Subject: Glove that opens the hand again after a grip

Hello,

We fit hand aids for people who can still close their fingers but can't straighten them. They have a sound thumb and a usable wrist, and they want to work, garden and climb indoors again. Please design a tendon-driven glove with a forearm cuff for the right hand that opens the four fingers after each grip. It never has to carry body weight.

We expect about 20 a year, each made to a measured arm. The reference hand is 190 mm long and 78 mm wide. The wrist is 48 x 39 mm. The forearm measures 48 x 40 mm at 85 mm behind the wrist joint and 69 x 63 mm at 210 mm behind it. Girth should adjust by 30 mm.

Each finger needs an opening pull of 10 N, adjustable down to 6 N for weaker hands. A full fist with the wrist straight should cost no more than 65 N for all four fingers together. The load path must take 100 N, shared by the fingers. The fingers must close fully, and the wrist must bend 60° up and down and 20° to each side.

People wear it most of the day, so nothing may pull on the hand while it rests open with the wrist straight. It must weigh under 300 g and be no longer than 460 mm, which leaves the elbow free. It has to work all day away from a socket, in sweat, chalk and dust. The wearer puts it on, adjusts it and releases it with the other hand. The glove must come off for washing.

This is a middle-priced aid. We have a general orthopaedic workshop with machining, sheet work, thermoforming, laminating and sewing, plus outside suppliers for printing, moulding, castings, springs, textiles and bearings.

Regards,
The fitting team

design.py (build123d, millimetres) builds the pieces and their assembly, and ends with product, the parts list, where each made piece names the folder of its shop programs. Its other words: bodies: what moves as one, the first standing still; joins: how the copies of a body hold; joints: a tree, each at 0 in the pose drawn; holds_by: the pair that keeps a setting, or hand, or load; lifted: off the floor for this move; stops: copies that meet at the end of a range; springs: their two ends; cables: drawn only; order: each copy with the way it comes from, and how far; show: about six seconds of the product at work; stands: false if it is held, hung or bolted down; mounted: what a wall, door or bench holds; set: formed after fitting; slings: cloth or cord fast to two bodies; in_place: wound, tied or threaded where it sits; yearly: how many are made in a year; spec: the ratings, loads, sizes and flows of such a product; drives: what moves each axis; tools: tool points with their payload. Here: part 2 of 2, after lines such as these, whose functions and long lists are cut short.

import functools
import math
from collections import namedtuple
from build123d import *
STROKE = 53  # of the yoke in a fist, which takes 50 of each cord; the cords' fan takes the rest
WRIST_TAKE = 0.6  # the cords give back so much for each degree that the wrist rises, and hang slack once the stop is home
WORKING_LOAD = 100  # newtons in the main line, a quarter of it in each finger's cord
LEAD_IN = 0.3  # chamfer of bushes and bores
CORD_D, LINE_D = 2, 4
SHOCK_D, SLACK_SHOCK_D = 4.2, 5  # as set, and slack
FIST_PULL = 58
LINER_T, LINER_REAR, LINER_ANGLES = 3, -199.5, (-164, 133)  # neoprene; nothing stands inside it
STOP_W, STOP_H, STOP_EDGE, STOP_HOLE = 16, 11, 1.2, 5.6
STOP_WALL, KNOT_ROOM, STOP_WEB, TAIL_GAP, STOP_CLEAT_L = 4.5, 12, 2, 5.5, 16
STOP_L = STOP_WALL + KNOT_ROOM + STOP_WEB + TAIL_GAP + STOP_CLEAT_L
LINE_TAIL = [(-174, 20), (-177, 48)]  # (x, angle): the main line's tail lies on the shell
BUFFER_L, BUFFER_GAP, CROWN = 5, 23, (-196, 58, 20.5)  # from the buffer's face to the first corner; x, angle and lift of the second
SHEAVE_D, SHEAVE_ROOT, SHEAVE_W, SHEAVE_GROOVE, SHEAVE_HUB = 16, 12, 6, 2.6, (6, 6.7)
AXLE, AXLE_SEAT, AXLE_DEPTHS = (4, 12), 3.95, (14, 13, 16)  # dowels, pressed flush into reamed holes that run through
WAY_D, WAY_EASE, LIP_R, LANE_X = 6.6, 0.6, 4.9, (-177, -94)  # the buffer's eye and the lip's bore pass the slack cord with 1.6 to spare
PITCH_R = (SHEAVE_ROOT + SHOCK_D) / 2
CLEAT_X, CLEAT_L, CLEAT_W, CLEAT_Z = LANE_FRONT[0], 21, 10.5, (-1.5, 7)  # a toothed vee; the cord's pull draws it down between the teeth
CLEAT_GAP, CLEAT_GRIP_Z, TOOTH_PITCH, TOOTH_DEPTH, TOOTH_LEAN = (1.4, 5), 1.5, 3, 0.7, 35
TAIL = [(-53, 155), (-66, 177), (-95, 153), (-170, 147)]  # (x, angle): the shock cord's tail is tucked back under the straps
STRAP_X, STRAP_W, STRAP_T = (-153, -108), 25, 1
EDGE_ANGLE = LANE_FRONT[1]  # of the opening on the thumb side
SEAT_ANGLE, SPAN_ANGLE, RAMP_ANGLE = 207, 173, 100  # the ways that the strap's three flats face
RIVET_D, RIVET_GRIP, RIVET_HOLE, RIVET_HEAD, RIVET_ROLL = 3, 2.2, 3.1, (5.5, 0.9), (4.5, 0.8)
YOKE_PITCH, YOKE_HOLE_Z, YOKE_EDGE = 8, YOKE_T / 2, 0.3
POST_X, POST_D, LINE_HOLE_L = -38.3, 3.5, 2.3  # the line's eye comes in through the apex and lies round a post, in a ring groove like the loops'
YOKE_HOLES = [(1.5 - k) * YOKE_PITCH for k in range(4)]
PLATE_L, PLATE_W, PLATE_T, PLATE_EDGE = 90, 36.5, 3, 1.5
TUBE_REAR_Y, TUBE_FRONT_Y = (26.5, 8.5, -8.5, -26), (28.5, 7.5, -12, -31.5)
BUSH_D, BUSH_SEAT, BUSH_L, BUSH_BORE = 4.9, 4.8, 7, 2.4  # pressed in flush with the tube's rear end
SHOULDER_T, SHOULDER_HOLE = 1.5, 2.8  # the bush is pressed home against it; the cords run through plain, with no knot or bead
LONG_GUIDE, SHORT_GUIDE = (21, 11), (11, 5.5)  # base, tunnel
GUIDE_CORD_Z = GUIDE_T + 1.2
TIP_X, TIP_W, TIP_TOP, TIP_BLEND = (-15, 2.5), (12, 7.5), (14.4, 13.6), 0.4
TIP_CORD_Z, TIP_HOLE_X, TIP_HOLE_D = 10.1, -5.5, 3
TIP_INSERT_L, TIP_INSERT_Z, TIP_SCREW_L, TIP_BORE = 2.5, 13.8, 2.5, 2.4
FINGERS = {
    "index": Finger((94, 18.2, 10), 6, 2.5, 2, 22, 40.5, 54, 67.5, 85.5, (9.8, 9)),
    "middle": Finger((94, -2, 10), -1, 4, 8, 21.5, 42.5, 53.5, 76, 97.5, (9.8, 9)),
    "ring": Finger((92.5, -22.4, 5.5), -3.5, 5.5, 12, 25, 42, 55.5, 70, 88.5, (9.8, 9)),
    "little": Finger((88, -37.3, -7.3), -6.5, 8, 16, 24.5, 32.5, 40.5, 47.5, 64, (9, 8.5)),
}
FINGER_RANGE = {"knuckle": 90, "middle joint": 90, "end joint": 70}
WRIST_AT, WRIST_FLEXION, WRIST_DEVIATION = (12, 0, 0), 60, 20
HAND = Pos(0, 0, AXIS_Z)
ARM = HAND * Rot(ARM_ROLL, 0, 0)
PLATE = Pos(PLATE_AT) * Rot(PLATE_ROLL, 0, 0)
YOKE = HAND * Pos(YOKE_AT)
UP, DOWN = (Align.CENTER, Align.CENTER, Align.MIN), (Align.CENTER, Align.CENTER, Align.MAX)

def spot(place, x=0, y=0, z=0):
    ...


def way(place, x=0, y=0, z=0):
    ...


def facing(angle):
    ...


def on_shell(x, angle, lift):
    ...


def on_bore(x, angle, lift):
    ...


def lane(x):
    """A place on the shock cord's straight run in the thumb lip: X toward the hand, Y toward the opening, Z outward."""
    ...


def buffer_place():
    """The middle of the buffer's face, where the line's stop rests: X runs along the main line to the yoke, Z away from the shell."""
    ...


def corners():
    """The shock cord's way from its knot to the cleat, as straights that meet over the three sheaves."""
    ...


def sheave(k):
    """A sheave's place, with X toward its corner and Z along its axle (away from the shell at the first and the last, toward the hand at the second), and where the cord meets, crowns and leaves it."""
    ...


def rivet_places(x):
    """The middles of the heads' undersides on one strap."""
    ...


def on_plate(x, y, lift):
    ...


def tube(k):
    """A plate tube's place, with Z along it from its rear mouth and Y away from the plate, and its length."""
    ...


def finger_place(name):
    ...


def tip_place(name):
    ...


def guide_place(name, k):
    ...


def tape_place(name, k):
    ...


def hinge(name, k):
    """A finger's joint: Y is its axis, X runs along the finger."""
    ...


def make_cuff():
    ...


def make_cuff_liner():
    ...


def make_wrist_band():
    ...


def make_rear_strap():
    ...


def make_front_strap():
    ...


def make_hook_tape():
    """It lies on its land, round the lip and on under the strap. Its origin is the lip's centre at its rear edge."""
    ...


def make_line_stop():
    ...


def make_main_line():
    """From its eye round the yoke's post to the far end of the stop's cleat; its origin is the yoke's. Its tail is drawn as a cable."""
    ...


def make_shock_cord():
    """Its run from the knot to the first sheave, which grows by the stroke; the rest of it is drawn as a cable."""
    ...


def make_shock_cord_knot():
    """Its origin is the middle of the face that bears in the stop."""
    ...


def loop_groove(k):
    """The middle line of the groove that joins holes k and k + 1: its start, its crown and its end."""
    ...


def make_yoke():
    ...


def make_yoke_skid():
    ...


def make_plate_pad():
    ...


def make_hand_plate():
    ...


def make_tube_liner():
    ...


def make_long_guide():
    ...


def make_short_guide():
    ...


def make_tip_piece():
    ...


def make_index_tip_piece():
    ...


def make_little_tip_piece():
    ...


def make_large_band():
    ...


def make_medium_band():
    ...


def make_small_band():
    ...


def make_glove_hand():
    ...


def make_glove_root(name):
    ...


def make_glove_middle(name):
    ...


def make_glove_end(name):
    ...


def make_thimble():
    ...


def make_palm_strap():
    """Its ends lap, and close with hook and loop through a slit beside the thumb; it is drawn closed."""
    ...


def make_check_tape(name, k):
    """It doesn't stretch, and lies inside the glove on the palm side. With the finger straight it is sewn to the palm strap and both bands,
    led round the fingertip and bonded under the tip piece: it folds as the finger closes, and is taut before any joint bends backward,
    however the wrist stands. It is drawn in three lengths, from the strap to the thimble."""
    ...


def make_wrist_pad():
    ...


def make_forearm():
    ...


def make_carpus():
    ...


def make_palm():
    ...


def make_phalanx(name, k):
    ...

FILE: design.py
# ---------------------------------------------------------------- standard parts


def make_set_screw(d, length, key):
    with BuildPart() as screw:
        Cylinder(d / 2, length, align=DOWN)
        with BuildSketch():
            RegularPolygon(key / 2, 6, major_radius=False)
        extrude(amount=-0.4 * d, mode=Mode.SUBTRACT)
    return screw.part


def make_sleeve(outer, bore, length):
    with BuildPart() as sleeve:
        Cylinder(outer / 2, length, align=DOWN)
        Cylinder(bore / 2, length, align=DOWN, mode=Mode.SUBTRACT)
    return sleeve.part


def make_sheave():
    """The tyre with its bearing's outer ring."""
    with BuildPart() as wheel:
        Cylinder(SHEAVE_D / 2, SHEAVE_W)
        Torus(SHEAVE_ROOT / 2 + SHEAVE_GROOVE, SHEAVE_GROOVE, mode=Mode.SUBTRACT)
        Cylinder(SHEAVE_HUB[0] / 2 + 0.05, SHEAVE_W, mode=Mode.SUBTRACT)
    return wheel.part


def make_sheave_hub():
    with BuildPart() as hub:
        Cylinder(SHEAVE_HUB[0] / 2, SHEAVE_HUB[1])
        Cylinder(AXLE[0] / 2, SHEAVE_HUB[1], mode=Mode.SUBTRACT)
    return hub.part


def make_dowel(d, length):
    with BuildPart() as pin:
        Cylinder(d / 2, length, align=UP)
        chamfer(pin.edges().filter_by(GeomType.CIRCLE), d / 10)
    return pin.part


def make_rivet():
    """Semi-tubular, drawn as set."""
    (head, high), (roll, low) = RIVET_HEAD, RIVET_ROLL
    with BuildPart() as rivet:
        with BuildSketch(Plane.XZ):
            with BuildLine():
                rise = 0.75 * high
                RadiusArc((0, high), (head / 2, high - rise), (head * head / 4 + rise * rise) / (2 * rise))
                Polyline((head / 2, high - rise), (head / 2, 0), (RIVET_D / 2, 0), (RIVET_D / 2, -RIVET_GRIP), (roll / 2, -RIVET_GRIP))
                ThreePointArc((roll / 2, -RIVET_GRIP), ((roll + RIVET_D) / 4 - low / 4, -RIVET_GRIP - low), (RIVET_D / 3, -RIVET_GRIP))
                Polyline((RIVET_D / 3, -RIVET_GRIP), (0, -RIVET_GRIP + low / 2), (0, high))
            make_face()
        revolve(axis=Axis.Z)
    return rivet.part


STOP = ARM * buffer_place()
SHEAVES = [ARM * sheave(k)[0] for k in range(3)]
SHOCK_FROM, SHOCK_TO = spot(ARM, *sheave(0)[1][0]), spot(STOP, STOP_WALL)
LONG_FINGERS = ("index", "middle", "ring")

if __name__ == "__main__":
    hook_tape, rivet, bush, thimble = make_hook_tape(), make_rivet(), make_tube_liner(), make_thimble()
    long_guide, short_guide, tip = make_long_guide(), make_short_guide(), make_tip_piece()
    large_band, medium_band = make_large_band(), make_medium_band()
    tip_screw, tip_insert = make_set_screw(2, TIP_SCREW_L, 0.9), make_sleeve(3, 2, TIP_INSERT_L)
    wheel, hub, axle = make_sheave(), make_sheave_hub(), make_dowel(*AXLE)
    assembly = Compound(children=[
        ARM * make_cuff(),  # Cuff-1
        ARM * make_cuff_liner(),  # Cuff liner-1
        ARM * make_wrist_band(),  # Wrist band-1
        ARM * make_rear_strap(),  # Rear strap-1
        ARM * make_front_strap(),  # Front strap-1
        *[ARM * Pos(lane(x - STRAP_W / 2).position) * hook_tape for x in STRAP_X],  # Hook tape
        *[ARM * place * rivet for x in STRAP_X for place in rivet_places(x)],  # Rivet
        *[place * wheel for place in SHEAVES],  # Sheave
        *[place * hub for place in SHEAVES],  # Sheave hub
        *[place * Pos(0, 0, -AXLE[1] / 2) * axle for place in SHEAVES],  # Sheave pin
        Plane(SHOCK_FROM, z_dir=SHOCK_TO - SHOCK_FROM).location * make_shock_cord(),  # Shock cord-1
        STOP * Pos(STOP_WALL, 0, 0) * make_shock_cord_knot(),  # Shock cord knot-1
        STOP * make_line_stop(),  # Line stop-1
        YOKE * make_main_line(),  # Main line-1
        YOKE * make_yoke(),  # Yoke-1
        YOKE * make_yoke_skid(),  # Yoke skid-1
        HAND * PLATE * make_hand_plate(),  # Hand plate-1
        HAND * PLATE * make_plate_pad(),  # Plate pad-1
        *[HAND * PLATE * tube(k)[0] * bush for k in range(len(FINGERS))],  # Tube liner
        *[HAND * guide_place(name, k) * long_guide for name in LONG_FINGERS for k in (0, 1)],  # Long guide
        *[HAND * guide_place("little", k) * short_guide for k in (0, 1)],  # Short guide
        HAND * tip_place("index") * make_index_tip_piece(),  # Index tip piece-1
        *[HAND * tip_place(name) * tip for name in ("middle", "ring")],  # Tip piece
        HAND * tip_place("little") * make_little_tip_piece(),  # Little tip piece-1
        *[HAND * tip_place(name) * Pos(TIP_HOLE_X, 0, TIP_INSERT_Z) * tip_insert for name in FINGERS],  # Tip insert
        *[HAND * tip_place(name) * Pos(TIP_HOLE_X, 0, TIP_CORD_Z + CORD_D / 2 + TIP_SCREW_L) * tip_screw for name in FINGERS],  # Tip screw
        *[HAND * tape_place(name, 0) * large_band for name in LONG_FINGERS],  # Large band
        *[HAND * tape_place(name, name in LONG_FINGERS) * medium_band for name in FINGERS],  # Medium band
        HAND * tape_place("little", 1) * make_small_band(),  # Small band-1
        *[HAND * tip_place(name) * thimble for name in FINGERS],  # Thimble
        HAND * make_palm_strap(),  # Palm strap-1
        HAND * make_wrist_pad(),  # Wrist pad-1
        HAND * make_check_tape("index", 0),  # Check tape index root-1
        HAND * make_check_tape("index", 1),  # Check tape index stall-1
        HAND * make_check_tape("index", 2),  # Check tape index end-1
        HAND * make_check_tape("middle", 0),  # Check tape middle root-1
        HAND * make_check_tape("middle", 1),  # Check tape middle stall-1
        HAND * make_check_tape("middle", 2),  # Check tape middle end-1
        HAND * make_check_tape("ring", 0),  # Check tape ring root-1
        HAND * make_check_tape("ring", 1),  # Check tape ring stall-1
        HAND * make_check_tape("ring", 2),  # Check tape ring end-1
        HAND * make_check_tape("little", 0),  # Check tape little root-1
        HAND * make_check_tape("little", 1),  # Check tape little stall-1
        HAND * make_check_tape("little", 2),  # Check tape little end-1
        HAND * make_glove_hand(),  # Glove hand-1
        HAND * make_glove_root("index"),  # Glove index root-1
        HAND * finger_place("index") * make_glove_middle("index"),  # Glove index stall-1
        HAND * finger_place("index") * make_glove_end("index"),  # Glove index end-1
        HAND * make_glove_root("middle"),  # Glove middle root-1
        HAND * finger_place("middle") * make_glove_middle("middle"),  # Glove middle stall-1
        HAND * finger_place("middle") * make_glove_end("middle"),  # Glove middle end-1
        HAND * make_glove_root("ring"),  # Glove ring root-1
        HAND * finger_place("ring") * make_glove_middle("ring"),  # Glove ring stall-1
        HAND * finger_place("ring") * make_glove_end("ring"),  # Glove ring end-1
        HAND * make_glove_root("little"),  # Glove little root-1
        HAND * finger_place("little") * make_glove_middle("little"),  # Glove little stall-1
        HAND * finger_place("little") * make_glove_end("little"),  # Glove little end-1
        ARM * make_forearm(),  # Forearm-1
        HAND * Pos(WRIST_AT) * make_carpus(),  # Carpus-1
        HAND * make_palm(),  # Palm-1
        HAND * make_phalanx("index", 0),  # Index proximal-1
        HAND * make_phalanx("index", 1),  # Index medial-1
        HAND * make_phalanx("index", 2),  # Index distal-1
        HAND * make_phalanx("middle", 0),  # Middle proximal-1
        HAND * make_phalanx("middle", 1),  # Middle medial-1
        HAND * make_phalanx("middle", 2),  # Middle distal-1
        HAND * make_phalanx("ring", 0),  # Ring proximal-1
        HAND * make_phalanx("ring", 1),  # Ring medial-1
        HAND * make_phalanx("ring", 2),  # Ring distal-1
        HAND * make_phalanx("little", 0),  # Little proximal-1
        HAND * make_phalanx("little", 1),  # Little medial-1
        HAND * make_phalanx("little", 2),  # Little distal-1
    ])


# ---------------------------------------------------------------- product

NYLON = {"material": "PA12", "finish": "#7c7970 plastic"}
WEBBING = {"material": "fabric", "finish": "#3c3c3a cloth"}
NEOPRENE = {"material": "rubber CR", "finish": "#3c3c3a rubber"}
BRAID = "#85827a plastic"
GLOVE = {"bought": "knit glove, right hand, 80% nylon 20% elastane, 0.7 mm", "material": "fabric", "finish": "#a59b58 cloth"}
SHOCK_CORD = {"bought": "shock cord 5 mm, BS 3F 70, polyester braid, 500 long", "material": "rubber NR", "finish": BRAID}
SHEAVE = {"bought": "U-groove sheave 4 x 16 x 6 for cord to 5 mm, acetal on a stainless ball bearing"}
WEARER = {"bought": "jointed hand and forearm form, right, in place of the wearer", "material": "silicone", "finish": "#dfc8b4 plastic", "prop": True}
BONES, LENGTHS = ("proximal", "medial", "distal"), ("root", "stall", "end")
GUIDES = {name: [f"Long guide-{2 * n + 1}", f"Long guide-{2 * n + 2}"] for n, name in enumerate(LONG_FINGERS)} | {"little": ["Short guide-1", "Short guide-2"]}
BANDS = {name: [f"Large band-{n + 1}", f"Medium band-{n + 1}"] for n, name in enumerate(LONG_FINGERS)} | {"little": ["Medium band-4", "Small band-1"]}
TIPS = dict(zip(FINGERS, ("Index tip piece-1", "Tip piece-1", "Tip piece-2", "Little tip piece-1")))
STRAPS = dict(zip(("Rear strap-1", "Front strap-1"), STRAP_X))


def copies(piece, count):
    return [f"{piece}-{k + 1}" for k in range(count)]


def made(name, kind):
    return {name: {"folder": name.lower().replace(" ", "_"), **kind}}


def bone(name, k):
    return f"{name.title()} {BONES[k]}-1"


def knit(name, k):
    return f"Glove {name} {LENGTHS[k]}-1"


def check(name, k):
    return f"Check tape {name} {LENGTHS[k]}-1"


def link(name, k):
    return "hand" if k < 0 else f"{name} {BONES[k]}"


def finger_route(n):
    """From the yoke through the plate tube and both guides to the knot in the tip piece's window."""
    name, place, length = list(FINGERS)[n], HAND * PLATE * tube(n)[0], tube(n)[1]
    hole, half = spot(YOKE, 0, YOKE_HOLES[n], YOKE_HOLE_Z), (LONG_GUIDE if name in LONG_FINGERS else SHORT_GUIDE)[1] / 2
    span = (place.position - hole).normalized()
    route = [["yoke", hole, span], ["hand", place.position, span], *[["hand", spot(place, z=z), way(place, z=1)] for z in (BUSH_L / 2, BUSH_L + SHOULDER_T)]]
    edge = spot(HAND * PLATE, *on_plate(PLATE_W / 2, TUBE_FRONT_Y[n] + (TUBE_FRONT_Y[n] - TUBE_REAR_Y[n]) / 4, CORD_D / 2))
    route.append(["hand", edge, (spot(HAND * guide_place(name, 0), -half, 0, GUIDE_CORD_Z) - spot(place, z=length)).normalized()])
    for k in (0, 1):
        guide = HAND * guide_place(name, k)
        route += [[link(name, k), spot(guide, x, 0, GUIDE_CORD_Z), way(guide, x=1)] for x in (-half, half)]
    tip = HAND * tip_place(name)
    return route + [[link(name, 2), spot(tip, x, 0, TIP_CORD_Z), way(tip, x=1)] for x in (TIP_X[0], TIP_X[1] - 1.5)]


def finger_cord(n):
    """One cord runs from a fingertip back round its groove in the yoke, and out again to the next fingertip."""
    back = [[body, at, -Vector(along)] for body, at, along in reversed(finger_route(n))]
    crown = ["yoke", spot(YOKE, *loop_groove(n)[1], YOKE_HOLE_Z), (0, -1, 0)]
    return {"d": CORD_D, "finish": BRAID, "through": [*back, crown, *finger_route(n + 1)]}


def shock_route():
    """The shock cord's whole stretched way: from its knot through the buffer, over the sheaves, along the lip and through the cleat."""
    route = [["yoke", SHOCK_TO, way(STOP, x=-1)], ["forearm", spot(STOP, -BUFFER_L), way(STOP, x=-1)]]
    for k, place in enumerate(SHEAVES):
        route += [["forearm", at, (at - place.position).cross(way(place, z=1)).normalized()] for at in (spot(ARM, *point) for point in sheave(k)[1])]
    run = [ARM * lane(LANE_X[1]), ARM * lane(CLEAT_X + CLEAT_L) * Pos(0, 0, CLEAT_GRIP_Z)]
    return {"d": SHOCK_D, "finish": BRAID, "through": route + [["forearm", place.position, way(place, x=1)] for place in run]}


def tail(d, body, along, points):
    ways = [along, *((b - a).normalized() for a, b in zip(points, points[2:])), (points[-1] - points[-2]).normalized()]
    return {"d": d, "finish": BRAID, "through": [[body, at, heading] for at, heading in zip(points, ways)]}


def shock_tail():
    """Beyond the cleat the shock cord is slack, and ends in a knot that can't pass the lip's bore; the other hand takes it here."""
    points = [spot(ARM * lane(CLEAT_X + CLEAT_L), z=CLEAT_GRIP_Z), *(spot(ARM, *on_bore(x, angle, (SLACK_SHOCK_D - LINER_T) / 2)) for x, angle in TAIL)]
    return tail(SLACK_SHOCK_D, "forearm", way(ARM * lane(CLEAT_X), x=1), points)


def line_tail():
    """Beyond the stop's cleat the main line is slack too."""
    x = STOP_L - STOP_CLEAT_L
    points = [spot(STOP, x), spot(STOP, x - TAIL_GAP / 2, LINE_D), spot(STOP, x - TAIL_GAP / 2, STOP_W / 2), *(spot(ARM, *on_shell(at, angle, LINE_D / 2 + LEAD_IN)) for at, angle in LINE_TAIL)]
    return tail(LINE_D, "yoke", way(STOP, x=-1), points)


def sheave_turn(k):
    """Degrees for each mm of stroke: a sheave passes what the cord beyond it stretches."""
    way_left = sum((b - a).length for a, b in zip(corners()[k + 1:], corners()[k + 2:]))
    return math.degrees(way_left / (sum((b - a).length for a, b in zip(corners(), corners()[1:])) + STROKE / 2) / PITCH_R)


def pose(fist, flexion=0, deviation=0):
    """The wearer's hand with this share of a fist, and where the cords then hold the yoke."""
    drawn = max(fist * STROKE + flexion * WRIST_TAKE, 0)
    return {"yoke": drawn, "wrist flexion": flexion, "wrist deviation": deviation, **{f"sheave {k + 1}": drawn * sheave_turn(k) for k in range(3)},
            **{f"{name} {joint}": fist * top for name in FINGERS for joint, top in FINGER_RANGE.items()}}


product = {
    "name": "Tendon glove with forearm cuff",
    "yearly": 20,
    "pieces": {
        **made("Cuff", NYLON),
        **made("Cuff liner", NEOPRENE),
        **made("Wrist band", {**NEOPRENE, "finish": "#7c7970 rubber"}),
        **made("Rear strap", WEBBING),
        **made("Front strap", WEBBING),
        **made("Yoke", {"material": "aluminium 6061-T6", "finish": "#65635a anodised aluminium"}),
        **made("Yoke skid", {"material": "felt", "finish": "#65635a felt"}),
        **made("Line stop", NYLON),
        **made("Hand plate", NYLON),
        **made("Plate pad", NEOPRENE),
        **made("Tube liner", {"material": "PTFE", "finish": "white plastic"}),
        **made("Long guide", NYLON),
        **made("Short guide", NYLON),
        **made("Tip piece", NYLON),
        **made("Index tip piece", NYLON),
        **made("Little tip piece", NYLON),
        **made("Large band", WEBBING),
        **made("Medium band", WEBBING),
        **made("Small band", WEBBING),
        "Main line": {"bought": "braided line 4 mm, UHMWPE core in a polyester cover, 3 kN, 200 long with a spliced eye", "material": "fabric", "finish": BRAID, "grams": 2},
        "Shock cord": {**SHOCK_CORD, "grams": 0.2},  # of its first run; the whole weighs 9
        "Shock cord knot": {**SHOCK_CORD, "grams": 1},
        "Sheave": {**SHEAVE, "material": "acetal (POM)", "finish": "black plastic", "grams": 1.8},
        "Sheave hub": {**SHEAVE, "material": "stainless steel 420", "finish": "stainless steel", "grams": 0.8},
        "Sheave pin": {"bought": "ISO2338 4x12", "finish": "stainless steel"},
        "Hook tape": {"bought": "hook tape 25 mm", **WEBBING, "grams": 0.4},
        "Rivet": {"bought": "steel semi-tubular rivet 3 x 4 with oval head, as set", "material": "zinc steel", "finish": "zinc steel", "grams": 0.26, "set": True},
        "Palm strap": {"bought": "polyester webbing 19 mm with a hook-and-loop closure", **WEBBING, "grams": 2.5},
        "Wrist pad": {"bought": "padding tape 30 x 2, polyester spacer mesh", **WEBBING, "grams": 0.6},
        **{check(name, k)[:-2]: {"bought": "polyester tape 8 x 0.4", **WEBBING, "grams": 0.1} for name in FINGERS for k in range(3)},
        "Thimble": {"bought": "rubber finger cot", "material": "rubber NR", "finish": "black rubber", "grams": 0.3},
        "Tip insert": {"bought": "INSERT M2x2.5", "finish": "blackened steel"},
        "Tip screw": {"bought": "ISO4026 M2x2.5", "finish": "blackened steel"},
        # One glove, drawn in the lengths that bend; the walls between its knuckles are only the ends of these lengths
        "Glove hand": {**GLOVE, "grams": 12},
        **{knit(name, k)[:-2]: {**GLOVE, "grams": (2, 1, 1)[k]} for name in FINGERS for k in range(3)},
        **{piece: WEARER for piece in ("Forearm", "Carpus", "Palm", *(bone(name, k)[:-2] for name in FINGERS for k in range(3)))},
    },
    "bodies": {
        "forearm": ["Cuff-1", "Forearm-1"],
        "yoke": ["Yoke-1", "Yoke skid-1", "Main line-1", "Line stop-1", "Shock cord knot-1"],
        **{f"sheave {n}": [f"Sheave-{n}"] for n in (1, 2, 3)},
        "carpus": ["Carpus-1"],
        "hand": ["Palm-1", "Glove hand-1", "Palm strap-1", "Wrist pad-1", "Hand plate-1", "Plate pad-1", *copies("Tube liner", 4)],
        **{link(name, k): [bone(name, k), knit(name, k), check(name, k), GUIDES[name][k], BANDS[name][k]] for name in FINGERS for k in (0, 1)},
        **{link(name, 2): [bone(name, 2), knit(name, 2), check(name, 2), TIPS[name], f"Thimble-{n}", f"Tip insert-{n}", f"Tip screw-{n}"] for n, name in enumerate(FINGERS, 1)},
    },
    "joins": [
        *[[soft, "Cuff-1", "glue"] for soft in ("Cuff liner-1", "Wrist band-1", *copies("Hook tape", 2))],
        ["Plate pad-1", "Hand plate-1", "glue"],
        *[[soft, "Glove hand-1", "sew"] for soft in ("Palm strap-1", "Plate pad-1", "Wrist pad-1")],  # the stitches go through all layers
        ["Palm strap-1", "Plate pad-1", "sew"],
        *[[check(name, k), [*BANDS[name], f"Thimble-{n}"][k], ("sew", "sew", "glue")[k]] for n, name in enumerate(FINGERS, 1) for k in range(3)],
        *[[pin, "Cuff-1", "press"] for pin in copies("Sheave pin", 3)],
        ["Yoke skid-1", "Yoke-1", "glue"],
        ["Main line-1", "Yoke-1", "linked"],
        ["Main line-1", "Line stop-1", "clamp"],  # wedged between the teeth of the vee
        ["Shock cord knot-1", "Line stop-1", "tie"],
        *[[liner, "Hand plate-1", "press"] for liner in copies("Tube liner", 4)],
        *[[GUIDES[name][k], knit(name, k), "glue"] for name in FINGERS for k in (0, 1)],
        *[[BANDS[name][k], knit(name, k), "sew"] for name in FINGERS for k in (0, 1)],
        *[[BANDS[name][k], bone(name, k), "clamp"] for name in FINGERS for k in (0, 1)],  # only a snug fit on the finger
        *[[TIPS[name], knit(name, 2), "glue"] for name in FINGERS],
        *[[f"Thimble-{n}", knit(name, 2), "glue"] for n, name in enumerate(FINGERS, 1)],
        *[[f"Thimble-{n}", bone(name, 2), "clamp"] for n, name in enumerate(FINGERS, 1)],  # only stretched over the fingertip
        *[[f"Tip insert-{n}", TIPS[name], "press"] for n, name in enumerate(FINGERS, 1)],  # knurled and melted in
    ],
    "joints": [
        # Yoke, line and stop hang between the taut cords and move as one; they also swing, tilt and lift with the hand
        {"name": "yoke", "type": "slide", "on": "forearm", "moves": "yoke", "at": STOP.position, "axis": [1, 0, 0], "range": [0, STROKE]},
        *[{"name": f"sheave {n}", "type": "hinge", "on": "forearm", "moves": f"sheave {n}", "at": place.position, "axis": way(place, z=1)} for n, place in enumerate(SHEAVES, 1)],
        # Wrist and fingers are the wearer's
        {"name": "wrist flexion", "type": "hinge", "on": "forearm", "moves": "carpus", "at": spot(HAND, *WRIST_AT), "axis": way(ARM, y=1), "range": [-WRIST_FLEXION, WRIST_FLEXION], "holds_by": "hand", "lifted": True},
        {"name": "wrist deviation", "type": "hinge", "on": "carpus", "moves": "hand", "at": spot(HAND, *WRIST_AT), "axis": way(ARM, z=1), "range": [-WRIST_DEVIATION, WRIST_DEVIATION], "holds_by": "hand", "lifted": True},
        *[{"name": f"{name} {joint}", "type": "hinge", "on": link(name, k - 1), "moves": link(name, k), "at": spot(HAND * hinge(name, k)), "axis": way(hinge(name, k), y=1), "range": [0, top], "holds_by": "hand", "lifted": True}
          for name in FINGERS for k, (joint, top) in enumerate(FINGER_RANGE.items())],
    ],
    "stops": [{"joint": "yoke", "at": 0, "between": ["Line stop-1", "Cuff-1"]}],
    # No ratio ties the yoke to any one joint: the cords draw it forward by what all the fingers and the wrist take of them
    "springs": [{"copy": "Shock cord-1", "from": ["forearm", SHOCK_FROM], "to": ["yoke", SHOCK_TO]}],
    "slings": [
        *[[soft, "forearm", "hand"] for soft in ("Glove hand-1", "Wrist pad-1")],
        *[[cloth(name, k), link(name, k - 1), link(name, k)] for cloth in (knit, check) for name in FINGERS for k in range(3)],
    ],
    "drives": [],  # the wearer's muscles close the hand, and the shock cord opens it
    # No motor, brake, sensor, board or supply: the only cables are the shock cord, the tails and two braided UHMWPE cords.
    # The other hand sets the pull at the cuff's cleat, and lets it go by lifting the shock cord's tail out of it. With fingers and wrist
    # straight it draws the main line's slack through the stop's eye and presses the line into the cleat; only a slack line lifts out again.
    # A finger's own length is set by retying its end knot.
    "cables": [shock_route(), shock_tail(), line_tail(), finger_cord(0), finger_cord(2)],
    "order": [
        {"put": ["Cuff-1"]},
        *[step for n, place in enumerate(SHEAVES, 1) for step in (
            {"put": [f"Sheave-{n}", f"Sheave hub-{n}"], "from": way(place, x=1), "travel": 30},
            {"put": [f"Sheave pin-{n}"], "from": way(place, z=1), "travel": 20},
        )],
        *[step for n, (strap, x) in enumerate(STRAPS.items()) for step in (
            {"put": [f"Hook tape-{n + 1}"], "from": way(ARM, *facing(EDGE_ANGLE)), "travel": 30},
            {"put": [strap], "from": way(ARM, *facing(SPAN_ANGLE)), "travel": 40},
            {"put": [f"Rivet-{2 * n + 1}", f"Rivet-{2 * n + 2}"], "from": way(ARM * rivet_places(x)[0], z=1), "travel": 20},
        )],
        {"put": ["Wrist band-1"], "from": [1, 0, 0], "travel": 60},
        {"put": ["Cuff liner-1"], "from": [-1, 0, 0], "travel": 140},
        # The wearer springs the cuff on from the side and pulls the glove on, with its bands, strap and thimbles already inside;
        # here all is built up on the form
        {"put": ["Forearm-1"], "from": [-1, 0, 0], "travel": 220},
        {"put": ["Carpus-1", "Palm-1", *(bone(name, k) for name in FINGERS for k in range(3))], "from": [1, 0, 0], "travel": 60},
        {"put": ["Wrist pad-1"], "from": way(ARM, z=1), "travel": 30},
        {"put": ["Palm strap-1"], "in_place": "wound"},
        *[{"put": [check(name, k)], "from": way(finger_place(name), z=-1), "travel": 30} for name in FINGERS for k in range(3)],
        {"put": [band for name in FINGERS for band in BANDS[name]], "in_place": "wound"},
        *[{"put": [f"Thimble-{n}"], "from": way(tip_place(name), x=1), "travel": 30} for n, name in enumerate(FINGERS, 1)],
        {"put": ["Glove hand-1", *(knit(name, k) for name in FINGERS for k in range(3))], "in_place": "opened"},
        {"group": "plate", "steps": [
            {"put": ["Hand plate-1"]},
            *[{"put": [f"Tube liner-{k + 1}"], "from": way(PLATE * tube(k)[0], z=-1), "travel": 30} for k in range(len(FINGERS))],
            {"put": ["Plate pad-1"], "from": way(PLATE, z=-1), "travel": 30},
        ]},
        {"put": ["@plate"], "from": way(PLATE, z=1), "travel": 40},
        *[{"put": [GUIDES[name][k]], "from": way(guide_place(name, k), z=1), "travel": 30} for name in FINGERS for k in (0, 1)],
        *[step for n, name in enumerate(FINGERS, 1) for step in (
            {"put": [TIPS[name]], "from": way(tip_place(name), x=1), "travel": 30},
            {"put": [f"Tip insert-{n}"], "from": way(tip_place(name), z=1), "travel": 20},
            {"put": [f"Tip screw-{n}"], "from": way(tip_place(name), z=1), "travel": 20},
        )],
        {"put": ["Line stop-1"], "from": way(STOP, z=1), "travel": 30},
        {"put": ["Shock cord-1", "Shock cord knot-1"], "in_place": "threaded"},
        {"group": "yoke", "steps": [{"put": ["Yoke-1"]}, {"put": ["Main line-1"], "in_place": "threaded"}, {"put": ["Yoke skid-1"], "from": [0, 0, -1], "travel": 15}]},
        {"put": ["@yoke"], "from": way(STOP, z=1), "travel": 40},
    ],
    "show": [
        {"move": pose(1), "seconds": 1.6},
        {"move": pose(0), "seconds": 1.2},
        {"move": pose(0, -25, 12), "seconds": 0.9},
        {"move": pose(0.45, -12, -8), "seconds": 1},
        {"move": pose(0), "seconds": 1.3},
    ],
    "tools": [{"on": TIPS[name], "at": spot(HAND * tip_place(name), TIP_HOLE_X, 0, TIP_CORD_Z), "payload_kg": 1} for name in FINGERS],
    "spec": {
        "grams": 250,
        "size": [413, None, None],
        "work": [{"drive": "yoke", "by": "hand", "out": "yoke", "travel": STROKE, "newtons": FIST_PULL}],
        "loads": [
            {"joint": "yoke", "newtons": WORKING_LOAD},
            {"on": "Line stop-1", "newtons": WORKING_LOAD, "way": way(STOP, x=-1), "at": SHOCK_TO},
            {"on": "Yoke-1", "newtons": WORKING_LOAD, "way": [-1, 0, 0], "at": spot(YOKE, POST_X + POST_D / 2, 0, YOKE_HOLE_Z)},
            *[{"on": f"Sheave pin-{k + 1}", "newtons": WORKING_LOAD * ((b - a).normalized() - (c - b).normalized()).length, "way": way(SHEAVES[k], x=-1), "at": SHEAVES[k].position}
              for k in range(3) for a, b, c in [corners()[k:k + 3]]],
            {"on": "Cuff-1", "newtons": WORKING_LOAD, "way": way(ARM * lane(CLEAT_X), x=-1), "at": spot(ARM * lane(CLEAT_X + CLEAT_L / 2))},
            *[{"on": TIPS[name], "newtons": WORKING_LOAD / len(FINGERS), "way": way(tip_place(name), x=-1), "at": spot(HAND * tip_place(name), TIP_HOLE_X, 0, TIP_CORD_Z)} for name in FINGERS],
        ],
    },
    "stands": False,
    "mounted": ["Cuff-1"],  # it is strapped to the wearer's arm
}
